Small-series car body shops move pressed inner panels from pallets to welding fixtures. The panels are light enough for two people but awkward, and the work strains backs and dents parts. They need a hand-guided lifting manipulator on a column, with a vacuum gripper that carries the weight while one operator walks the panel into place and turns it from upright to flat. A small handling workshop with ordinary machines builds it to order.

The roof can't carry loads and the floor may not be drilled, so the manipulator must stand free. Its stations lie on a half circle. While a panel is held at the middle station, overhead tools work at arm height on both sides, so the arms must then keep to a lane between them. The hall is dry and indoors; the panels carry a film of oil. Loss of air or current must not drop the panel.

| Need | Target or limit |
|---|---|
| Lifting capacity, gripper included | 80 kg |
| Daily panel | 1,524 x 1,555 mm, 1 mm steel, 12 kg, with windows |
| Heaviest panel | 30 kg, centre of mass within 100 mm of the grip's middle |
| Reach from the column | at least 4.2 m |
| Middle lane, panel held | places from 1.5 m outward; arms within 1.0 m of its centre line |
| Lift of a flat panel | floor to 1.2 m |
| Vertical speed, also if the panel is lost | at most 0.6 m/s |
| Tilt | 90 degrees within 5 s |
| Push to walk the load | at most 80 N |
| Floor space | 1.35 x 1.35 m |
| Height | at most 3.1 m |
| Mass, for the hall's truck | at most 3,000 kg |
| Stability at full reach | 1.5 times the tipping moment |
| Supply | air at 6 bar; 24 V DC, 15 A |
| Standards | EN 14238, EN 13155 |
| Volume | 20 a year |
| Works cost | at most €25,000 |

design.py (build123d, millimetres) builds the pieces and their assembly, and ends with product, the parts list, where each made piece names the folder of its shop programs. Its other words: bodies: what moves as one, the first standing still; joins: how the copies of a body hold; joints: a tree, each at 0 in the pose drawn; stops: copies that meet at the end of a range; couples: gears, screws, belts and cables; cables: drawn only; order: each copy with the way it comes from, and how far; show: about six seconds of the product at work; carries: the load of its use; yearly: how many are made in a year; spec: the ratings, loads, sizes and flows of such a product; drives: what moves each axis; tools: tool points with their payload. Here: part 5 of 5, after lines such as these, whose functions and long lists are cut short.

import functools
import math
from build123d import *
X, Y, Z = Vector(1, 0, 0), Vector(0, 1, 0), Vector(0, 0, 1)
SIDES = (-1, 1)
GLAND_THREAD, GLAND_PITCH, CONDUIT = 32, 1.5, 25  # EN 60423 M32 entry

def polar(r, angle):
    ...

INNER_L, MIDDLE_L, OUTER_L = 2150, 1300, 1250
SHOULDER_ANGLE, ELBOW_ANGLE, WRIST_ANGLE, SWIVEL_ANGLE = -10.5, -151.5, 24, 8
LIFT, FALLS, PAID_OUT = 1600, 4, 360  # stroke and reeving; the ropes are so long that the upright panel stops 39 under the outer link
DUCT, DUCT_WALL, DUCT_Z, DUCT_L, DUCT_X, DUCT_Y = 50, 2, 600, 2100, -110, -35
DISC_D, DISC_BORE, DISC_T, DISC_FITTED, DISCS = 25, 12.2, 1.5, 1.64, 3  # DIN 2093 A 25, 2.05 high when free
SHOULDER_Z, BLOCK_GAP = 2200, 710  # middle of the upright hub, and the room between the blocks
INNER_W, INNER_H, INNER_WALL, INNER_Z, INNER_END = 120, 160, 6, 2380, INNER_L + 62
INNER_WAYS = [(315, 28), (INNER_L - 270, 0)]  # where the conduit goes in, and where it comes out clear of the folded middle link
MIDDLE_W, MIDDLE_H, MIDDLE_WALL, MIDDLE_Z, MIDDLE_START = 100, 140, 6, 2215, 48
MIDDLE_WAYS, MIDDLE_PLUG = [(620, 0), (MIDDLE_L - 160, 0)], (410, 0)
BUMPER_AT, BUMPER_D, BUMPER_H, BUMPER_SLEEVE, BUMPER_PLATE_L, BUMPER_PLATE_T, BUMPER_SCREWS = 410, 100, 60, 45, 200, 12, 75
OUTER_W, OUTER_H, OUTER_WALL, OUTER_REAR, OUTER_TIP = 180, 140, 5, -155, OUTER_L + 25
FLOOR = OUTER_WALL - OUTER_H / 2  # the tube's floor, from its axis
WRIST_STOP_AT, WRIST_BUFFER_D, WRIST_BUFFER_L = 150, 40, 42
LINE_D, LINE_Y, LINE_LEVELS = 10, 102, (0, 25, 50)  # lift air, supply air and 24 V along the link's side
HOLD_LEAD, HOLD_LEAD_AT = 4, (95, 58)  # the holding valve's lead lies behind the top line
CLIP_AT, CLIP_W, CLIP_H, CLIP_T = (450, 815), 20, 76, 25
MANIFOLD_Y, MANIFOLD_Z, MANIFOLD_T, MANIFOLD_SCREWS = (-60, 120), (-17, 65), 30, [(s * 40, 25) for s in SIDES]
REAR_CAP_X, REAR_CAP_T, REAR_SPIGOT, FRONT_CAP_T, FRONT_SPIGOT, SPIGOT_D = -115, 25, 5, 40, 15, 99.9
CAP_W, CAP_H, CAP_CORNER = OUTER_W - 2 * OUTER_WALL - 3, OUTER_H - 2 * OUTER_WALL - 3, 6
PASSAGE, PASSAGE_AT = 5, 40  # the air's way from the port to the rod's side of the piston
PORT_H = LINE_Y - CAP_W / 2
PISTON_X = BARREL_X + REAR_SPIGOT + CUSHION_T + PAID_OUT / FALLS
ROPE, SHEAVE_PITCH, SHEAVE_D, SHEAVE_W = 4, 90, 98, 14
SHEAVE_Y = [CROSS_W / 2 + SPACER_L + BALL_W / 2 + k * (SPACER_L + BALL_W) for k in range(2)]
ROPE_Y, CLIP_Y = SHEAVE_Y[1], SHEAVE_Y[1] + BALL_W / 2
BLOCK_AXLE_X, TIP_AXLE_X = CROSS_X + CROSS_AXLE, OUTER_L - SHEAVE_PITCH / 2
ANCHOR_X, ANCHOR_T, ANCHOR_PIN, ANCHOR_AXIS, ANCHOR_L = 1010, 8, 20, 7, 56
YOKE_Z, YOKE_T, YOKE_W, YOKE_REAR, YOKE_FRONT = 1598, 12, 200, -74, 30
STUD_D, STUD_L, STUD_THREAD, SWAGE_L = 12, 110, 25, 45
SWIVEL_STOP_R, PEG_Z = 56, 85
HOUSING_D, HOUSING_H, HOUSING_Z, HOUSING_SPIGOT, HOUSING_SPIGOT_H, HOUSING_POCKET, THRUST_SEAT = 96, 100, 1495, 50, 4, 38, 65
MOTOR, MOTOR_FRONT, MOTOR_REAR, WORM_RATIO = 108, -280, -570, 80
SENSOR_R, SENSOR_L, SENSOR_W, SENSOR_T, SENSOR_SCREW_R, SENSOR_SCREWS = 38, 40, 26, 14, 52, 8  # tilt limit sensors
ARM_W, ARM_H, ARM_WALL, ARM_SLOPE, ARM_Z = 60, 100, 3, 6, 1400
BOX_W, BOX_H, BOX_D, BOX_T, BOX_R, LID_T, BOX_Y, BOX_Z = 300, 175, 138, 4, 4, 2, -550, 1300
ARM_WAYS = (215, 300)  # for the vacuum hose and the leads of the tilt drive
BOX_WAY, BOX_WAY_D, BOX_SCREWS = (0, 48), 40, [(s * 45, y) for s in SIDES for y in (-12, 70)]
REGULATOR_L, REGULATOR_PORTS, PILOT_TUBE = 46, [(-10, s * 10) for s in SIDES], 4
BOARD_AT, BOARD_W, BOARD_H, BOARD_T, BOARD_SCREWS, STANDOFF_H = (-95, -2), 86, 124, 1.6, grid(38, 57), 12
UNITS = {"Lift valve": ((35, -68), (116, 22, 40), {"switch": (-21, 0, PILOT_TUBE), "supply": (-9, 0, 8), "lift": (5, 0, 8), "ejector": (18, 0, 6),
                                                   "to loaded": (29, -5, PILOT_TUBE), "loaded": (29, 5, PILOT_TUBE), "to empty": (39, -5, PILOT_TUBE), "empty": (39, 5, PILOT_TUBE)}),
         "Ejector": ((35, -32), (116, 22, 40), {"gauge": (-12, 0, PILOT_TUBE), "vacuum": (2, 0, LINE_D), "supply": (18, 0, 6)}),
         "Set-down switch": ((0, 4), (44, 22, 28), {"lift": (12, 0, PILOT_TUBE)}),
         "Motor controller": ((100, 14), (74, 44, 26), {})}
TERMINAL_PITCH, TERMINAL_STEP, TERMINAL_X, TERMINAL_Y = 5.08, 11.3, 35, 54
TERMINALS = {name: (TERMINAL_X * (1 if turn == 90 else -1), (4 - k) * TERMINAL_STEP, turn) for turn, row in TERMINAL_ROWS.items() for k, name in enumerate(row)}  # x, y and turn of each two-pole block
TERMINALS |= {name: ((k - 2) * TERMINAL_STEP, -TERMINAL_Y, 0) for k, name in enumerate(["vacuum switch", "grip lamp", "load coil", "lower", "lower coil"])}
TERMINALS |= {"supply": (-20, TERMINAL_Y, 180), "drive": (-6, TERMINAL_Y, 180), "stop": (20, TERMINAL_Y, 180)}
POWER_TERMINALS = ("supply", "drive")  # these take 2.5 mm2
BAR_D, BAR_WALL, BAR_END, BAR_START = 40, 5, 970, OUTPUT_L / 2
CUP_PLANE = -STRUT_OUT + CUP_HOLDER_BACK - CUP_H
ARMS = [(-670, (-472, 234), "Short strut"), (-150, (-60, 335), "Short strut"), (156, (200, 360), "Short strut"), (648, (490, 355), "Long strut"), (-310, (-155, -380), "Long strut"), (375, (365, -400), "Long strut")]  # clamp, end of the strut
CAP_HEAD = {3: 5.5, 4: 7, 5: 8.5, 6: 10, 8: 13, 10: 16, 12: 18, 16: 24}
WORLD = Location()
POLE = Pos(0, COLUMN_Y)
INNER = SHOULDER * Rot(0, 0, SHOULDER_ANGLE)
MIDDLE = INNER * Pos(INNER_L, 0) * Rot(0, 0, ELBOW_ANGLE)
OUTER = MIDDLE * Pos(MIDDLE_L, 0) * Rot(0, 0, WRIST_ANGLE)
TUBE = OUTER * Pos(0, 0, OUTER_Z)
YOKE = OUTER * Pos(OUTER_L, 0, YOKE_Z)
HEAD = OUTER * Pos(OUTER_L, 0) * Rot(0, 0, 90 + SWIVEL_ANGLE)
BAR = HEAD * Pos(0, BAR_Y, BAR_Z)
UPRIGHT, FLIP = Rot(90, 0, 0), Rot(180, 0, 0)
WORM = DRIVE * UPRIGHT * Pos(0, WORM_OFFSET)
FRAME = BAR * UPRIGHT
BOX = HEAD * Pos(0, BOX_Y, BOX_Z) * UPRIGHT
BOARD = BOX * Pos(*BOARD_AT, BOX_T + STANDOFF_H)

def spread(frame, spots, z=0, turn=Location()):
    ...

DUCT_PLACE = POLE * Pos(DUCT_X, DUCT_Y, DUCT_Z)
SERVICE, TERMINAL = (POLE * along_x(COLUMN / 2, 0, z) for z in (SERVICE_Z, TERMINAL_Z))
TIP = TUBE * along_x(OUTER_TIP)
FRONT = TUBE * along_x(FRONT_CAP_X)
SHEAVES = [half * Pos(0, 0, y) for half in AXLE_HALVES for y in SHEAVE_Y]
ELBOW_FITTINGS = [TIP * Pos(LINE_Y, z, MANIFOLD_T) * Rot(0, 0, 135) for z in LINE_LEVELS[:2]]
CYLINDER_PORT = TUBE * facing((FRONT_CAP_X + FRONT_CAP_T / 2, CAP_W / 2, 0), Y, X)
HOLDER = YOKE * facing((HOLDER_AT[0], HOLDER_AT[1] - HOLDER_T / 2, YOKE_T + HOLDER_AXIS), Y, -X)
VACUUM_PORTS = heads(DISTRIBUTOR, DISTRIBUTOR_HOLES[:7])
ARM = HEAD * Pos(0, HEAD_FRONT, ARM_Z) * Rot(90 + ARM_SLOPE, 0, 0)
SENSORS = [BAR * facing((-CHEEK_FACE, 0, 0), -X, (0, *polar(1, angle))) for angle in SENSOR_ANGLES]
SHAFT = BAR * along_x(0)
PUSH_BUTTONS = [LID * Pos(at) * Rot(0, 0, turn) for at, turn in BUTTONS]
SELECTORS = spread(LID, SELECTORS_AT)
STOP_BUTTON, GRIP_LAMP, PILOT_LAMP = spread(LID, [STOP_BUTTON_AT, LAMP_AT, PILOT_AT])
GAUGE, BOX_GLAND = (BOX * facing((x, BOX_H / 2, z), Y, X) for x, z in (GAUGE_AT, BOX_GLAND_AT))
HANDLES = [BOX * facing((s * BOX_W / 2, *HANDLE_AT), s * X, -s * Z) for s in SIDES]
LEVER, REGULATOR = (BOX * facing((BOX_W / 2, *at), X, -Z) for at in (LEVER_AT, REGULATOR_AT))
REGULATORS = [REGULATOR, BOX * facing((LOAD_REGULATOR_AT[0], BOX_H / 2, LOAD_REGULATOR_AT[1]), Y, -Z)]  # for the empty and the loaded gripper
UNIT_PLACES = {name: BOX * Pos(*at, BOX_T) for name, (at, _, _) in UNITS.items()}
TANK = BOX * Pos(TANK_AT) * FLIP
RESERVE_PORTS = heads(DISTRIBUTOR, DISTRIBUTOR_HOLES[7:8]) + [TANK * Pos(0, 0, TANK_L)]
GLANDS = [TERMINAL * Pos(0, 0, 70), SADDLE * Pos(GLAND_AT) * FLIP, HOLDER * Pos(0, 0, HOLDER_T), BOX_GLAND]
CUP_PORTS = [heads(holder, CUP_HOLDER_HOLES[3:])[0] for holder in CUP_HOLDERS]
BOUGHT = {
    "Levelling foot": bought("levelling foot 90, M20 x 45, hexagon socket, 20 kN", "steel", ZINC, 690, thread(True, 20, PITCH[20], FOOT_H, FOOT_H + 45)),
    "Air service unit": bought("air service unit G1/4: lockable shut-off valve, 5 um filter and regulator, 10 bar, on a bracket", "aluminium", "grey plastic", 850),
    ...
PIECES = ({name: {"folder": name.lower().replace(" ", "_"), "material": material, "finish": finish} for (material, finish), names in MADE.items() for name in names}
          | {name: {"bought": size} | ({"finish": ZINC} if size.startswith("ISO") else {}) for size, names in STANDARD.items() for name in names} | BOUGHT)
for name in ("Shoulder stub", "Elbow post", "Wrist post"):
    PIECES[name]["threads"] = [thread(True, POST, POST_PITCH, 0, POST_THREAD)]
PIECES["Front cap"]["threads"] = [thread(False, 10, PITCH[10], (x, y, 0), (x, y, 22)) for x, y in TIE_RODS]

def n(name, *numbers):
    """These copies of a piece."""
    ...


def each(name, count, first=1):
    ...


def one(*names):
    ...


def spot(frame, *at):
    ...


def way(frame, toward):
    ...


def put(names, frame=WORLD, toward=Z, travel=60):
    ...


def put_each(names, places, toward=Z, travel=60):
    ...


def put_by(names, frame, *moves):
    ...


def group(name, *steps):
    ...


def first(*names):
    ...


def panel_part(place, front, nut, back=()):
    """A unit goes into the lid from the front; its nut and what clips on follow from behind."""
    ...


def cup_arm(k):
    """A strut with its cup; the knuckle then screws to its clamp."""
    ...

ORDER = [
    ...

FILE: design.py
    put("@fore jib", WORLD, -Z, 190), put("Post cap-1"), put(each("Post screw", 4)),
    group("yoke", first("Yoke-1"), put(each("Rope stud", 2) + one("Conduit holder", "Stop screw")), put(each("Stud nut", 2) + each("Holder screw", 2), WORLD, -Z, 25), put("Conduit gland-3", HOLDER, Z, 15)),
    group("swivel", first("Swivel housing-1"), put("Swivel bush-1"), put("Swivel peg-1", HEAD, -Y, 20), put(one("Thrust housing washer", "Thrust balls", "Thrust shaft washer"), WORLD, -Z, 75), put("Swivel pin-1", WORLD, -Z, 150), put("@yoke"),
          put("Swivel washer-1"), put("Swivel nut-1"), put("Cross pin-1", YOKE, X, 30),
          put("Head block-1", WORLD, -Z, 15), put(each("Housing screw", 4), WORLD, -Z, 45)),
    group("arm", first("Handle arm-1"), put("Head plate-1", HEAD, Y), put("Box flange-1", HEAD, -Y), put(each("Arm grommet", 2), ARM, -Y, 15)),
    group("distributor", first("Distributor-1"), put_each(each("Hose fitting", 7, 3), VACUUM_PORTS, Z, 15), put("Hose fitting-16", WORLD, Z, 15)),
    group("head", first(*one("Tilt reducer case", "Tilt reducer output", "Tilt reducer worm", "Tilt motor case", "Tilt motor rotor", "Tilt motor plate")), put("Motor screw-1", HEAD, -X, 15), put("Motor screw-2", HEAD, X, 15),
          put("Cheek-1", HEAD, -X, 20), put("Cheek-2", HEAD, X, 20), put("@swivel"), put("@distributor"), put("@arm", HEAD, -Y, 30),
          put(each("Cheek screw", 8) + each("Distributor screw", 2) + each("Limit sensor", 2), HEAD, -X, 25), put(each("Cheek screw", 8, 9) + each("Distributor screw", 2, 3), HEAD, X, 25), put(each("Sensor screw", 4), HEAD, -X, 25)),
    put("@head", WORLD, -Z, 100),
    group("shaft", first("Tilt shaft-1"), put("Key-1", SHAFT, X, 15)), put("@shaft", HEAD, X, 250),
    put("Bar half-2", HEAD, X, 120), group("left bar", first("Bar half-1"), put("Limit collar-1", HEAD, X, 25), put("Target screw-1", HEAD, -Y, 15), put("Collar screw-1", HEAD, Y, 15)), put("@left bar", HEAD, -X, 120),
    put(each("Spring pin", 4), HEAD, -Z, 45),
    *[put(f"Bar clamp-{k}", HEAD, math.copysign(1, ARMS[k - 1][0]) * X, BAR_END + 40 - abs(ARMS[k - 1][0])) for k in (2, 5, 1, 3, 6, 4)], put(each("Clamp screw", 6), FRAME, Z, 50),
    put("Bar plug-1", HEAD, -X, 20), put("Bar plug-2", HEAD, X, 20),
    *[step for k in range(1, 7) for step in cup_arm(k)],
    group("lid", first("Box lid-1"),
          *[panel_part(PUSH_BUTTONS[k], [f"Button barrel-{k + 1}", cap], f"Button nut-{k + 1}", [f"Button contact-{k + 1}"]) for k, cap in enumerate(["Red button-1", "Green button-1", "White button-1", "Green button-2"])],
          *[panel_part(SELECTORS[k - 1], [f"Selector head-{k}", f"Selector handle-{k}"], f"Selector nut-{k}", [f"Selector contacts-{k}"]) for k in (1, 2)],
          panel_part(STOP_BUTTON, one("Emergency stop body", "Emergency stop head"), "Emergency stop nut-1", one("Emergency stop contacts")),
          panel_part(GRIP_LAMP, one("Grip lamp body", "Grip lamp lens", "Grip lamp terminals"), "Grip lamp nut-1"),
          panel_part(PILOT_LAMP, one("Pilot lamp bezel", "Pilot lamp lens", "Pilot lamp leads"), "Pilot lamp nut-1")),
    group("box", first("Control box-1"), put(one("Motor controller", "Set-down switch"), BOX, Z, 140), put(each("Handle", 1), HANDLES[0]), put("Handle-2", HANDLES[1]), put_each(each("Handle screw", 2), HANDLES, -Z, 25), put("Enabling lever-1", LEVER, Z, 30), put("Lever nut-1", LEVER, -Z, 30),
          put_each(each("Balance regulator", 2), REGULATORS, -Z, 40), put_each(each("Regulator nut", 2), REGULATORS, Z, 40), put("Conduit gland-4", BOX_GLAND, Z, 15), put("Gland nut-1", BOX_GLAND, -Z, 15), put(one("Gauge stem", "Gauge case", "Gauge dial", "Gauge pointer"), GAUGE, Z, 20), put("Gauge socket-1", GAUGE, -Z, 15),
          put(one("Lift valve", "Ejector") + each("Standoff", 4) + each("Lid post", 4), BOX, Z, 140), put(each("Unit screw", 8) + each("Board screw", 4) + each("Lid screw", 4), BOX, -Z, 15),
          put("Vacuum reservoir-1", TANK, Z, 15), put("Hose fitting-17", TANK, Z, 15), put(each("Reservoir screw", 2), BOX, Z, 15),
          put_by(one("Relay board"), BOX, (0, 0, 35), (50, 0, 0), (0, 0, 100)), put(each("Board screw", 4, 5), BOX, Z, 10)),
    put("@box", BOX, Z, 30), put(each("Box screw", 4) + one("Box grommet"), BOX, Z, 15), put("@lid", BOX, Z, 60), put(each("Lid screw", 4, 5), BOX, Z, 15),
    put("Body panel-1", FRAME, -Z, 50)]

BODIES = {
    "base": one("Base floor"),

    "inner link": one("Mast", "Inner beam", "Beam cap", "Gusset", "Hose hanger", "Elbow sleeve", "Elbow post", "Post cap", "Root bearing cone", "Root grease ring") + each("Mast plate", 2) + each("Shoulder stub", 2) + each("Stub screw", 12) + each("Post screw", 4) + n("Grommet", 1, 2)
    + [name for piece in ("Bearing cone", "Grease ring", "Tab washer", "Lock nut", "Brake cap", "Brake lining", "Brake screw") for name in each(piece, 3)] + each("Brake dowel", 6) + each("Shoulder disc spring", 2 * DISCS) + each("Disc spring", DISCS),
    "middle link": one("Middle beam", "Blind grommet", "Bumper plate", "Elbow bumper", "Bumper washer", "Bumper screw") + each("Pivot hub", 2) + each("Bumper plate screw", 2) + n("Grommet", 3, 4) + n("Bearing cup", 3, 4) + each("Root bearing cup", 2),
    "outer link": one("Wrist post", "Saddle", "Outer tube", "Rear cover", "Tip cover", "Rope keeper", "Tip manifold", "Hatch cover", "Holding valve", "End cushion", "Rear cap", "Barrel", "Front cap", "Cap seal", "Rod seal", "Rod bush", "Tip axle", "Axle sleeve")
    + ["Root bearing cone-2", "Root grease ring-2", "Bearing cone-4", "Grease ring-4", "Tab washer-4", "Lock nut-4", "Brake cap-4", "Brake lining-4", "Brake screw-4"] + n("Brake dowel", 7, 8) + each("Disc spring", DISCS, DISCS + 1)
    + ["Wrist buffer-1", "Buffer washer-1", "Buffer screw-1", "Conduit gland-2"] + each("Flange screw", 6) + each("Cover screw", 8) + each("Bush screw", 3) + each("Circlip", 4, 3)
    + [name for piece in ("Cap bolt", "Saddle screw", "Clip screw", "Hatch screw", "Tip buffer screw", "Tie rod", "Tie rod nut") for name in each(piece, 4)] + each("Sheave bearing inner ring", 4, 5) + each("Sheave spacer", 4, 5)
    + [name for piece in ("Manifold screw", "Slot grommet", "Line clip", "Hose fitting", "Coil elbow", "Rope guide", "Rope eye", "Anchor screw", "Anchor nut", "Tip buffer plate", "Tip buffer", "Axle screw") for name in each(piece, 2)],
    "piston": one("Piston", "Piston O-ring", "Piston seal", "Guide band", "Sealing ring", "Piston rod", "Crosshead", "Skid", "Block axle") + ["End cushion-2"] + each("Rod screw", 2) + each("Skid washer", 2) + each("Skid screw", 2) + each("Circlip", 2) + each("Sheave bearing inner ring", 4) + each("Sheave spacer", 4) + each("Guard pin", 4),
    **{f"sheave {k}": [f"Sheave-{k}", f"Sheave bearing outer ring-{k}"] for k in range(1, 9)},
    "yoke": one("Yoke", "Conduit holder", "Stop screw", "Swivel pin", "Swivel washer", "Swivel nut", "Cross pin", "Thrust shaft washer") + each("Rope stud", 2) + each("Stud nut", 2) + each("Holder screw", 2) + ["Conduit gland-3"],
    "head": one("Thrust balls", "Thrust housing washer", "Swivel housing", "Swivel bush", "Swivel peg", "Head block", "Distributor", "Tilt reducer case", "Tilt motor case", "Tilt motor plate", "Head plate", "Handle arm", "Box flange",
                "Control box", "Box lid", "Box grommet", "Enabling lever", "Lever nut", "Gland nut", *UNITS, "Vacuum reservoir", "Relay board", "Red button", "White button")
    + [f"{name}-1" for name in BOUGHT if name.startswith(("Gauge", "Emergency stop", "Grip lamp", "Pilot lamp")) and name != "Gauge pointer"] + ["Conduit gland-4"] + each("Cheek screw", 16) + each("Lid screw", 8) + each("Board screw", 8) + each("Unit screw", 8) + each("Hose fitting", 7, 3) + n("Hose fitting", 16, 17)
    + [name for piece in ("Housing screw", "Distributor screw", "Sensor screw", "Box screw", "Lid post", "Standoff", "Button barrel", "Button nut", "Button contact") for name in each(piece, 4)]
    + [name for piece in ("Cheek", "Motor screw", "Arm grommet", "Limit sensor", "Handle", "Handle screw", "Balance regulator", "Regulator nut", "Reservoir screw", "Green button", "Selector head", "Selector nut", "Selector contacts") for name in each(piece, 2)],
    "tilt selector": ["Selector handle-1"], "lift selector": ["Selector handle-2"], "pointer": one("Gauge pointer"),
    "tilt rotor": one("Tilt reducer worm", "Tilt motor rotor"),
    "cup frame": one("Tilt reducer output", "Tilt shaft", "Key", "Limit collar", "Target screw", "Collar screw", "Corner block", "Side stub", "Body panel") + each("Bar half", 2) + each("Bar plug", 2) + each("Spring pin", 4) + each("Short strut", 3) + each("Long strut", 3)
    + each("Strut screw", 14) + each("Hose fitting", 6, 10) + [name for piece in ("Bar clamp", "Clamp screw", "Pivot washer", "Pivot screw", "Knuckle", "Cup holder", "Cup back", "Suction cup") for name in each(piece, 6)]}


def joined(how, *sets):
    """Each set is a copy and the copies that are joined to it."""
    return [[name, to, how] for to, names in sets for name in names]


POST_COPIES = each("Shoulder stub", 2) + one("Elbow post", "Wrist post")
JOINS = (
    joined("weld", ("Base floor-1", each("Base wall", 4) + one("Ballast slab")), ("Ballast slab-1", ["Ballast slab-2"]), ("Ballast slab-2", ["Ballast slab-3"]), ("Ballast slab-3", one("Top slab")), ("Base deck-1", each("Base wall", 4)),  # the steel is MAG-welded,
           ("Column tube-1", one("Foot plate", "Column cap", "Stop bar") + each("Foot rib", 4) + each("Block pad", 2) + each("Duct lug", 7)), ("Foot plate-1", each("Foot rib", 4)),
           ("Mast-1", each("Mast plate", 2) + one("Inner beam", "Gusset")), ("Inner beam-1", one("Gusset", "Elbow sleeve", "Beam cap", "Hose hanger")),
           ("Middle beam-1", each("Pivot hub", 2)), ("Handle arm-1", one("Head plate", "Box flange")))  # the aluminium arm TIG-welded
    + joined("press", *[(f"Bearing block-{k}", [f"Bearing cup-{k}", f"Block seal-{k}"]) for k in (1, 2)], *[(f"Pivot hub-{k}", [f"Bearing cup-{k + 2}", f"Root bearing cup-{k}"]) for k in (1, 2)],
             ("Block pad-1", n("Block dowel", 1, 2)), ("Block pad-2", n("Block dowel", 3, 4)), ("Swivel pin-1", one("Cross pin")),
             ("Crosshead-1", each("Guard pin", 4)), ("Bar half-1", ["Bar plug-1"]), ("Bar half-2", ["Bar plug-2"]), ("Swivel housing-1", one("Swivel bush")), ("Tilt shaft-1", each("Spring pin", 4)),
             ("Shoulder stub-1", ["Bearing cone-1"]), ("Shoulder stub-2", ["Bearing cone-2"]), ("Elbow post-1", ["Bearing cone-3", "Root bearing cone-1"]), ("Wrist post-1", ["Bearing cone-4", "Root bearing cone-2"]),
             *[(post, each("Brake dowel", 2, 2 * k + 1)) for k, post in enumerate(POST_COPIES)])
    + joined("press", ("Piston-1", one("Piston O-ring")), ("Piston O-ring-1", one("Piston seal")), ("Swivel housing-1", one("Thrust housing washer")))  # the rings are stretched into their groove, the washer is held by the load
    + joined("glue", ("Pilot lamp bezel-1", one("Pilot lamp lens")), ("Grip lamp body-1", one("Grip lamp lens", "Grip lamp terminals")))  # the lamps come with these parts fixed in them
    + joined("glue", ("Rear cap-1", ["End cushion-1"]), ("Piston-1", ["End cushion-2"]))  # polyurethane adhesive
    + joined("glue", *[(f"Tip buffer plate-{k}", [f"Tip buffer-{k}"]) for k in (1, 2)])  # the pads come bonded to their plates
    + joined("glue", *[(f"Brake cap-{k}", [f"Brake lining-{k}"]) for k in range(1, 5)])  # epoxy
    + joined("glue", *[(f"Sheave-{k}", [f"Sheave bearing outer ring-{k}"]) for k in range(1, 9)])  # retaining compound, which leaves the bearing its play
    + joined("glue", *[(post, [f"Brake screw-{k + 1}"]) for k, post in enumerate(POST_COPIES)])  # medium threadlocker, which a spanner breaks to set the brake again
    + joined("clamp", *[(f"Bar half-{1 if x < 0 else 2}", [f"Bar clamp-{k + 1}"]) for k, (x, _, _) in enumerate(ARMS)]))

STOP_ANGLES = {"shoulder": (-180 - SHOULDER_ANGLE, -SHOULDER_ANGLE)}
for joint, angle, gap, reach in (("elbow", ELBOW_ANGLE, (INNER_W + BUMPER_D) / 2, BUMPER_AT), ("wrist", WRIST_ANGLE, (MIDDLE_W + WRIST_BUFFER_D) / 2, WRIST_STOP_AT), ("swivel", SWIVEL_ANGLE, (CAP_HEAD[10] + 12) / 2, SWIVEL_STOP_R)):
    STOP_ANGLES[joint] = tuple(round(s * (180 - math.degrees(math.asin(gap / reach))) - angle, 2) for s in SIDES)
LIFT_RANGE = (-PAID_OUT, LIFT - PAID_OUT)
JOINTS = [
    {"name": "shoulder", "type": "hinge", "on": "base", "moves": "inner link", "at": spot(INNER, 0, 0, SHOULDER_Z), "axis": [0, 0, 1], "range": STOP_ANGLES["shoulder"], "holds_by": ["Brake lining-2", "Bearing block-2"]},
    # Elbow and wrist have their whole range with the jib swung out; folded, the buffers at the tip meet the inner link, and the gripper the column.
    {"name": "elbow", "type": "hinge", "on": "inner link", "moves": "middle link", "at": spot(MIDDLE, 0, 0, MIDDLE_Z), "axis": [0, 0, 1], "range": STOP_ANGLES["elbow"], "holds_by": ["Brake lining-3", "Pivot hub-1"],
     "after": {"shoulder": -90 - SHOULDER_ANGLE, "wrist": -WRIST_ANGLE, "swivel": STOP_ANGLES["swivel"][0]}},
    {"name": "wrist", "type": "hinge", "on": "middle link", "moves": "outer link", "at": spot(OUTER, 0, 0, MIDDLE_Z), "axis": [0, 0, 1], "range": STOP_ANGLES["wrist"], "holds_by": ["Brake lining-4", "Pivot hub-2"], "after": {"elbow": -ELBOW_ANGLE}},
    {"name": "lift", "type": "cord", "on": "outer link", "moves": "yoke", "at": spot(TUBE, OUTER_L, ROPE_Y, -OUTER_H / 2), "axis": [0, 0, -1], "range": LIFT_RANGE},  # two ropes side by side carry the yoke, and the gripper hangs 3 degrees out of plumb with this panel
    {"name": "piston", "type": "slide", "on": "outer link", "moves": "piston", "at": spot(TUBE, PISTON_X, 0, 0), "axis": way(TUBE, X), "range": [end / FALLS for end in LIFT_RANGE], "after": {"tilt": 90}},  # laid flat, the panel reaches the floor; the last 60 of the stroke slacken the ropes and bring the block to the hand hole
    *[{"name": f"sheave {k + 1}", "type": "hinge", "on": "piston" if k < 4 else "outer link", "moves": f"sheave {k + 1}", "at": spot(place, 0, 0, 0), "axis": way(TUBE, Y)} for k, place in enumerate(SHEAVES)],
    {"name": "swivel", "type": "hinge", "on": "yoke", "moves": "head", "at": spot(HEAD, 0, 0, HOUSING_Z + THRUST_SEAT), "axis": [0, 0, 1], "range": STOP_ANGLES["swivel"], "holds_by": "hand"},
    {"name": "tilt", "type": "hinge", "on": "head", "moves": "cup frame", "at": spot(BAR, 0, 0, 0), "axis": way(BAR, -X), "range": [0, 90]},
    *[{"name": name, "type": "hinge", "on": "head", "moves": name, "at": spot(place, 0, 0, 0), "axis": way(place, Z), "range": [-45, 45]} for name, place in zip(("tilt selector", "lift selector"), SELECTORS)],
    {"name": "pointer", "type": "hinge", "on": "head", "moves": "pointer", "at": spot(GAUGE, 0, 0, 31), "axis": way(GAUGE, -Z), "range": [-270, 0], "holds_by": "load"},
    {"name": "tilt rotor", "type": "hinge", "on": "head", "moves": "tilt rotor", "at": spot(WORM, 0, 0, 100), "axis": way(WORM, Z)}]
STOPS = [{"joint": joint, "at": at, "between": pair} for joint, ends, pairs in (
    ("shoulder", STOP_ANGLES["shoulder"], (one("Inner beam", "Shoulder buffer"), ["Inner beam-1", "Shoulder buffer-2"])), ("elbow", STOP_ANGLES["elbow"], 2 * [one("Elbow bumper", "Inner beam")]), ("wrist", STOP_ANGLES["wrist"], 2 * [["Wrist buffer-1", "Middle beam-1"]]),
    ("swivel", STOP_ANGLES["swivel"], 2 * [one("Swivel peg", "Stop screw")]), ("piston", [end / FALLS for end in LIFT_RANGE], (one("Piston", "End cushion"), ["End cushion-2", "Front cap-1"]))) for at, pair in zip(ends, pairs)]
COUPLES = [{"follows": "tilt rotor", "drive": "tilt", "ratio": WORM_RATIO, "between": one("Tilt reducer worm", "Tilt reducer output"), "unit": True},
           {"follows": "lift", "drive": "piston", "ratio": FALLS, "cable": True}]


# ======== Ropes, hoses and wires
def route(body, frame, *points):
    return [[body, spot(frame, *point)] for point in points]


def leaving(body, frame, toward, *points):
    """Points that a cable passes in one direction."""
    return [[body, spot(frame, *point), way(frame, toward)] for point in points]


def cable(d, finish, *runs):
    """Where a point has no direction, the cable runs smoothly between its neighbours."""
    points = [point for run in runs for point in run]
    chords = [(Vector(b[1]) - Vector(a[1])).normalized() for a, b in zip(points, points[1:])]
    tangents = [[round(v, 4) for v in (a + b).normalized()] for a, b in zip(chords[:1] + chords, chords + chords[-1:])]
    return {"d": d, "finish": finish, "through": [(point + [tangent])[:3] for point, tangent in zip(points, tangents)]}


def wrap(body, x, y, start, end):
    """A rope's way round a sheave."""
    return [point for a in range(start, end + 1, 45) for dx, dz in [polar(SHEAVE_PITCH / 2, a)] for point in leaving(body, TUBE, (-dz, 0, dx), (x + dx, y, dz))]


def rope(s):
    near, far = (s * y for y in SHEAVE_Y)
    return cable(ROPE, "steel", leaving("yoke", YOKE, Z, (0, far, YOKE_T + STUD_L + 10)), leaving("outer link", TUBE, Z, (OUTER_L, far, -OUTER_H / 2)), wrap("outer link", TIP_AXLE_X, far, 0, 90), wrap("piston", BLOCK_AXLE_X, far, 90, 270),
                 wrap("outer link", TIP_AXLE_X, near, -90, 90), wrap("piston", BLOCK_AXLE_X, near, 90, 270), leaving("outer link", TUBE, X, *[(ANCHOR_X - x, near, FLOOR + ANCHOR_AXIS) for x in (ANCHOR_L + 2, ANCHOR_L - 24)]))


def coil(top, bottom, r, turns, start, bunch, drop=0):
    """A recoil line that hangs from the tip of the jib down to the yoke, where its turns lie closer."""
    steps = 6 * turns
    downs = [k / steps * (1 + bunch - bunch * k / steps) for k in range(steps + 1)]
    points = [Vector(top) + (Vector(bottom) - Vector(top)) * down + Vector(*polar(r, start + 60 * k), -drop) for k, down in enumerate(downs)]
    return route("outer link", OUTER, *points[:steps // 2]) + route("yoke", OUTER, *points[steps // 2:])


def out_of(body, fitting):
    return leaving(body, fitting, Z, (0, 0, 10), (0, 0, 30))


def into(body, fitting):
    return leaving(body, fitting, -Z, (0, 0, 30), (0, 0, 10))


def through_arm(k, x):
    """From the back of the box, along the handle arm and out of one of its holes."""
    return leaving("head", BOX, -Z, (x, BOX_WAY[1], 10), (x, BOX_WAY[1], -20)) + leaving("head", ARM, -Z, (x, -5, ARM_WAYS[k] + 45)) + leaving("head", ARM, -Y, (x, -ARM_H / 2, ARM_WAYS[k]))


def pair(frame, *terminals):
    return [leaving("head", frame, Z, (x, y, z - 10), (x, y, z)) for x, y, z in terminals]


def backward(run):
    return [[body, at, [-v for v in toward]] for body, at, toward in run[::-1]]


def plug(unit, x, pitch=6):
    top = UNITS[unit][1][2]
    return [leaving("head", UNIT_PLACES[unit], -Z, (x, s * pitch / 2, top + 10), (x, s * pitch / 2, top)) for s in SIDES]


def socket(unit, name):
    """The place of a push-in port, as that of a fitting."""
    _, size, ports = UNITS[unit]
    return UNIT_PLACES[unit] * Pos(*ports[name][:2], size[2] - 20)


def from_terminal(name, side):
    """Out of one pole of a terminal block on the relay board, and up from there."""
    x, y, turn = TERMINALS[name]
    pole = BOARD * Pos(x, y, BOARD_T) * Rot(0, 0, turn) * Pos(side * TERMINAL_PITCH / 2, 0)
    return leaving("head", pole, -Y, (0, -4.8, 5)) + leaving("head", pole, Z, (0, -12.5, 14), (0, -12.5, 30))


HOSE_BLUE, HOSE_PALE, SHEATH = "#3f7fe0 plastic", "#c5d8f7 plastic", "#16141a rubber"
AIR_COIL, POWER_COIL = ((1352, 78, 2395), (1305, 58, 1705), 33, 11, 330, 0.65), ((1345, -54, 2425), (1300, -108, 1675), 30, 24, 150, 0.2)  # top, bottom, radius, turns, first angle, bunching
EMPTY_PORTS, LOADED_PORTS = (spread(regulator, REGULATOR_PORTS, 20 - BOX_T - REGULATOR_L, FLIP) for regulator in REGULATORS)
LIFT_LINES = [rope(-1), rope(1), cable(LINE_D, SHEATH, leaving("outer link", CYLINDER_PORT, X, (8, 0, PORT_H)), leaving("outer link", TIP, Z, (LINE_Y, LINE_LEVELS[0], -10)))]
# The jib's conduit holds the air line and the 24 V cable, the gripper's both air lines and the cable; inside a conduit they aren't drawn
SUPPLY_LINES = [
    *[cable(LINE_D, finish, leaving("base", DUCT_PLACE, -Z, (x, 12, DUCT_L), (x, 12, -20)), route("base", POLE, (DUCT_X + x, 30, DUCT_Z - 110), (-85, 115 + x, DUCT_Z - 100), (30, 125 + x, DUCT_Z - 20)), end)
      for finish, x, end in ((HOSE_BLUE, -14, route("base", SERVICE, (125, -190, 25), (124, -45, 35)) + leaving("base", SERVICE, -X, (75, 0, 35), (38, 0, 35))),
                             (SHEATH, 14, route("base", SERVICE, (150, -190, 25), (140, 60, 35)) + leaving("base", TERMINAL, Y, (16, -90, 35), (16, -50, 35))))],
    cable(LINE_D, HOSE_BLUE, leaving("base", SERVICE, -X, (-38, 0, 35), (-60, 0, 35)), route("base", SERVICE, (-105, 50, 35), (-70, 140, 35)), leaving("base", TERMINAL, Y, (-16, -90, 35), (-16, -50, 35))),
    cable(CONDUIT, SHEATH, leaving("base", GLANDS[0], Z, (0, 0, 5), (0, 0, 50)), route("base", WORLD, (320, 385, 1275), (450, 320, 1275), (515, 240, 1420), (495, 200, 1620)), route("inner link", INNER, (462, 60, 1830), (412, 55, 1960), (362, 42, 2075), (322, 28, 2200)),
          leaving("inner link", INNER, Z, (*INNER_WAYS[0], INNER_Z - INNER_H / 2)), leaving("inner link", INNER, X, *[(x + s * 110, y, INNER_Z + 30) for (x, y), s in zip(INNER_WAYS, (1, -1))]),
          leaving("inner link", INNER, -Z, (*INNER_WAYS[1], INNER_Z - INNER_H / 2)), route("inner link", INNER, *[(INNER_L + x, y, z) for x, y, z in ((-262, 12, 2195), (-205, 45, 2115), (-110, 60, 2092), (-36, 18, 2088), (-36, -68, 2088))]),
          route("middle link", MIDDLE, (145, 48, 2086), (260, 16, 2068), (400, 2, 2046), (545, 0, 2052)),
          leaving("middle link", MIDDLE, Z, (*MIDDLE_WAYS[0], MIDDLE_Z - MIDDLE_H / 2)), leaving("middle link", MIDDLE, X, *[(x + s * 105, y, MIDDLE_Z + 30) for (x, y), s in zip(MIDDLE_WAYS, (1, -1))]),
          leaving("middle link", MIDDLE, -Z, (*MIDDLE_WAYS[1], MIDDLE_Z - MIDDLE_H / 2)), route("middle link", MIDDLE, (MIDDLE_L - 118, 2, 2062), (MIDDLE_L + 10, 22, 2025)),
          route("outer link", OUTER, (140, 46, 2005), (245, 60, 2014), (302, 60, 2095), (284, 60, 2195)), leaving("outer link", GLANDS[1], -Z, (0, 0, 40), (0, 0, 5))),
    cable(LINE_D, SHEATH, route("outer link", TUBE, (280.5, 60, -85), (280.5, 60, -60), (283, 67, -20), (293, 72, 14), (320, 84, 25), (350, 97, 25)), leaving("outer link", TUBE, X, (400, LINE_Y, LINE_LEVELS[1]), (OUTER_TIP - 10, LINE_Y, LINE_LEVELS[1]))),
    cable(LINE_D, SHEATH, route("outer link", TUBE, (269.5, 60, -85), (269.5, 60, -60), (268, 68, -10), (281, 71, 38), (316, 83, 50), (350, 97, 50)), leaving("outer link", TUBE, X, (400, LINE_Y, LINE_LEVELS[2]), (OUTER_TIP + MANIFOLD_T, LINE_Y, LINE_LEVELS[2]))),
    cable(HOLD_LEAD, SHEATH, leaving("outer link", CYLINDER_PORT, Z, (-34, 0, PORT_H + 10)), route("outer link", TUBE, (368, 126, 22), (385, 116, 58)),
          leaving("outer link", TUBE, X, (CLIP_AT[0] - CLIP_W, *HOLD_LEAD_AT), (OUTER_TIP + MANIFOLD_T, *HOLD_LEAD_AT)), route("outer link", TIP, (LINE_Y - 2, LINE_LEVELS[2] + 2, MANIFOLD_T + 8)))]  # at the manifold its pair joins the coiled cable
COILS = [
    *[cable(8, HOSE_PALE, leaving("outer link", elbow, X, (10, 0, 16.5), (30, 0, 16.5)), route("outer link", OUTER, *loop), coil(*AIR_COIL, drop), route("yoke", YOKE, (40, 25, 72 - drop), (-20, 25, 46)), leaving("yoke", HOLDER, Z, (x, -4, -6), (x, -4, 20)))
      for elbow, loop, drop, x in ((ELBOW_FITTINGS[1], [(1323, 50, 2466), (1348, 26, 2468), (1372, 34, 2425)], 0, -4.5), (ELBOW_FITTINGS[0], [(1323, 42, 2448), (1346, 16, 2450), (1366, 28, 2410)], 10, 4.5))],
    cable(8, SHEATH, leaving("outer link", TIP, Z, (LINE_Y, LINE_LEVELS[2], MANIFOLD_T)), route("outer link", OUTER, (1338, 84, 2438), (1342, 20, 2430)), coil(*POWER_COIL),
          route("yoke", YOKE, (22, -120, 70), (-22, -85, 56), (-40, 0, 46)), leaving("yoke", HOLDER, Z, (0, 4.5, -6), (0, 4.5, 20))),
    cable(CONDUIT, SHEATH, leaving("yoke", GLANDS[2], Z, (0, 0, 5), (0, 0, 40)), route("yoke", HEAD, (214, -20, 1688), (176, -150, 1771)), route("head", HEAD, (108, -330, 1790), (48, -520, 1731), (16, -610, 1620)),
          leaving("head", BOX_GLAND, -Z, (0, 0, 110), (0, 0, 5)))]
HOSE_LOOPS = [  # outlet of the distributor, cup, and the way between them in the frame of the bar
    (5, 3, [(135, 105, 270), (135, 40, 175), (110, -90, 60), (175, -235, 30), (330, -255, 30), (465, -215, 30), (525, -115, 30), (495, 75, 40), (440, 215, 10), (402, 280, -60)]),
    (4, 2, [(145, 108, 300), (145, 45, 200), (120, -85, 70), (175, -195, 45), (295, -205, 45), (390, -125, 45), (360, 10, 45), (268, 170, 20), (252, 250, -70)]),
    (3, 5, [(150, 116, 330), (190, 80, 210), (228, -50, 70), (325, -190, 30), (335, -310, 20), (265, -380, 10), (160, -410, 0), (85, -370, -15), (150, -325, -40), (250, -375, -90)]),
    (2, 4, [(-135, 100, 290), (-170, -20, 190), (-210, -155, 60), (-220, -300, 30), (-185, -450, 30), (-215, -555, 25), (-295, -570, 15), (-330, -485, -10), (-290, -432, -65)]),
    (0, 0, [(-140, 105, 360), (-190, -20, 240), (-215, -185, 60), (-215, -320, 30), (-260, -390, 30), (-370, -355, 30), (-495, -230, 30), (-590, -75, 40), (-625, 130, 20), (-600, 275, -50)]),
    (1, 1, [(-140, 100, 325), (-205, -30, 200), (-255, -195, 50), (-150, -205, 20), (-112, -110, 50), (-150, 90, 80), (-200, 250, 0), (-175, 345, -75)])]
VACUUM_HOSES = [cable(LINE_D, HOSE_BLUE, out_of("head", VACUUM_PORTS[outlet]), route("head", FRAME, *loop[:2]), route("cup frame", FRAME, *loop[2:]), into("cup frame", CUP_PORTS[cup])) for outlet, cup, loop in HOSE_LOOPS]
VACUUM_HOSES += [cable(LINE_D, HOSE_BLUE, out_of("head", RESERVE_PORTS[0]), route("head", HEAD, (-72, -172, 1388), (-112, -195, 1360)), into("head", RESERVE_PORTS[1]))]
BOX_HOSES = [
    *[cable(8, HOSE_PALE, leaving("head", BOX_GLAND, -Z, (x, 3, 10), (x, 3, -15)), route("head", socket("Lift valve", name), (-16, 88, 52), (-2, 30, 60)), into("head", socket("Lift valve", name))) for name, x in (("supply", -4.5), ("lift", 4.5))],
    cable(6, HOSE_PALE, out_of("head", socket("Lift valve", "ejector")), leaving("head", socket("Lift valve", "ejector"), Y, (0, 18, 48)), into("head", socket("Ejector", "supply"))),
    *[cable(PILOT_TUBE, HOSE_PALE, out_of("head", socket("Lift valve", name)), into("head", end)) for name, end in zip(("to empty", "empty"), EMPTY_PORTS)],  # these four carry pilot air only
    *[cable(PILOT_TUBE, HOSE_PALE, out_of("head", socket("Lift valve", name)), leaving("head", socket("Lift valve", name), Y, (0, 28, high)), into("head", end)) for name, end, high in zip(("to loaded", "loaded"), LOADED_PORTS, (58, 52))],
    cable(PILOT_TUBE, HOSE_PALE, out_of("head", socket("Lift valve", "switch")), route("head", BOX, (8, -36, 72)), into("head", socket("Set-down switch", "lift"))),
    cable(PILOT_TUBE, HOSE_BLUE, out_of("head", socket("Ejector", "gauge")), route("head", BOX, (0, -8, 70), (-60, 20, 70)), leaving("head", GAUGE, Z, (0, 0, -38), (0, 0, -28))),
    cable(LINE_D, HOSE_BLUE, out_of("head", socket("Ejector", "vacuum")), route("head", BOX, (26, 2, 80), (6, 40, 54)), through_arm(1, 0), into("head", VACUUM_PORTS[6]))]
RELEASE, GRIP, FLOAT, CONSENT = (pair(button, (-10, -14, -50), (-10, 14, -50)) for button in PUSH_BUTTONS)
(TILT_UP, TILT_DOWN), (RAISE, LOWER) = ([pair(selector, (x, -15, -43), (x, 15, -43)) for x in (-10, 10)] for selector in SELECTORS)
LOWER_LIMIT, UPPER_LIMIT = ([through_arm(0, x) + route("head", HEAD, (-40, -284, 1296), (x - 64, -262, 1240), (x - 64, -60, z)) + leaving("head", sensor, -X, *[(SENSOR_R + SENSOR_L + end, 0, -x) for end in (12, 0)]) for x in cores]
                            for sensor, z, cores in zip(SENSORS, (1180, 1255), ((-10, -8), (-6, -4))))
LEADS = {"supply": [leaving("head", BOX_GLAND, Z, (x, -5, -20), (x, -5, 10)) for x in (-2, 2)], "hold coil": [leaving("head", BOX_GLAND, Z, (x, -8.5, -20), (x, -8.5, 10)) for x in (-1, 1)],
         "stop": pair(STOP_BUTTON, (-5, 14, -46), (5, 14, -46)), "drive": plug("Motor controller", -30, 10), "direction": plug("Motor controller", -10),
         "lever": pair(LEVER, (0, -3, -26), (0, 3, -26)), "tilt up": TILT_UP, "tilt down": TILT_DOWN, "upper limit": UPPER_LIMIT, "lower limit": LOWER_LIMIT, "raise": RAISE, "lower": LOWER,
         "float": FLOAT, "grip": GRIP, "release": RELEASE, "consent": CONSENT, "set down": plug("Set-down switch", -12),
         **{f"{name} coil": plug("Lift valve", x) for name, x in (("raise", -30), ("lower", -38), ("float", -46), ("load", -54))},
         "suck coil": plug("Ejector", -28), "blow coil": plug("Ejector", -40), "vacuum switch": plug("Ejector", -52),
         "grip lamp": pair(GRIP_LAMP, (-6, 0, -37), (6, 0, -37)), "pilot lamp": pair(PILOT_LAMP, (-2.4, 0, -39), (2.4, 0, -39))}
POWER_WIRE, SIGNAL_WIRE, CORES = 3.2, 1.6, ("red plastic", "blue plastic")
STOP_BRIDGE = pair(STOP_BUTTON, (-5, -14, -46), (5, -14, -46))
WIRES = ([cable(POWER_WIRE if name in POWER_TERMINALS else SIGNAL_WIRE, finish, from_terminal(name, s), lead) for name, leads in LEADS.items() for s, finish, lead in zip(SIDES, CORES, leads)]
         + [cable(POWER_WIRE, finish, backward(start), route("head", BOX, (30, y, 44)), through_arm(0, x), leaving("head", WORM, -Y, *[(x - 7.5, MOTOR / 2 + end, 440) for end in (56, 26)]))
            for finish, start, x, y in zip(CORES, plug("Motor controller", -20, 10), (6, 9), (34, 40))]
         + [cable(SIGNAL_WIRE, CORES[0], backward(STOP_BRIDGE[0]), leaving("head", STOP_BUTTON, X, (0, -14, -61)), STOP_BRIDGE[1])])  # both contacts of the emergency stop lie in series

product = {
    "name": "Column manipulator for 80 kg with a folding jib and a tilting vacuum gripper",
    "yearly": 20,
    "pieces": PIECES,
    "bodies": BODIES,
    "joins": JOINS,
    "joints": JOINTS,
    "stops": STOPS,
    "couples": COUPLES,
    "drives": [{"joint": "piston", "by": one("Barrel", "Piston"), "rated": 4190, "peak": 4890, "speed": 125, "brake": True},  # 6 and 7 bar on the rod's side, less 5 % for seals and sheaves; the brake is the holding valve on the port
               {"joint": "tilt", "by": one("Tilt motor case", "Tilt motor rotor"), "rated": 100, "peak": 125, "speed": 25, "brake": True}],  # 0.47 N m x 720 x 30 %; the brake is the worm, which locks itself
    "tools": [{"on": "Suction cup-2", "at": spot(FRAME, 0, 0, CUP_PLANE), "payload_kg": 37}],  # 80 kg on the ropes, less the 43 of the gripper
    # Supply: air at 6 bar and 24 V DC, 8.3 A (10.3 A peak), from the works, down the duct to the service unit and the terminal box with its 15 A fuse; from there in the jib's
    #   conduit, the lines along the outer link, the coils and the gripper's conduit to the control box. Power cores of 2.5 mm2, all others 0.5 mm2.
    # Fused rail VF, 24 V, 2 A fuse F1: grip button -> suck coil and K3, which holds itself; vacuum switch (-0.6 bar) -> grip lamp, K2 and load coil, which changes float
    #   from the empty regulator (2.3 bar) to the loaded one (up to 4.3 bar) and back. Gripping without vacuum sounds the buzzer. This rail stays live on an emergency stop;
    #   if air or current fails, the ejector's check valve and the reservoir keep the panel.
    # Switched rail VS, 24 V, 0.4 A, behind both contacts of the emergency stop: pilot lamp and enabling lever.
    # Enabled rail EN, 24 V, 0.4 A, behind the lever: holding valve on the cylinder, by a pair in the coiled cable; K1; lift selector -> lower coil;
    #   set-down switch (closed under 2.4 bar, when the ropes carry only the gripper) -> release -> consent -> blow coil and K4, which drops K3.
    # Moving rail MOVE, 24 V, 0.1 A, from EN while the gripper is empty or has its vacuum: raise coil; float coil; tilt selector -> limit sensor -> direction input of the motor controller.
    # Drive rail, 24 V, 10 A fuse F2, through K1 (20 A at 28 V DC): motor controller, which ramps the tilt motor (7.8 A rated) and limits it to 9.7 A.
    # Each device has its own pair of wires to a terminal block of the relay board; those of the motor and the sensors run through the handle arm.
    "cables": LIFT_LINES + SUPPLY_LINES + COILS + VACUUM_HOSES + BOX_HOSES + WIRES,
    "order": ORDER,
    "show": [{"move": {"piston": -40}, "seconds": 0.6},
             {"move": {"tilt": 90, "shoulder": -25, "elbow": 35, "wrist": -30}, "seconds": 1.8},
             {"move": {"swivel": 45, "piston": 120}, "seconds": 1.2},
             {"move": {"swivel": 0, "piston": -25}, "seconds": 1},
             {"move": {"tilt": 0, "shoulder": 0, "elbow": 0, "wrist": 0}, "seconds": 1.6},
             {"move": {"piston": 0}, "seconds": 0.4}],
    "carries": [{"on": each("Suction cup", 6), "newtons": 370}],
    "spec": {"grams": 2500000,
             "volts": 24, "watts": 200,
             "flows": [{"of": "air", "bar": 6, "in": spot(FRONT, CAP_W / 2 - 12, 0, FRONT_CAP_T / 2), "out": spot(FRONT, PASSAGE_AT, 0, -FRONT_SPIGOT - 10), "bore": PASSAGE}]}}
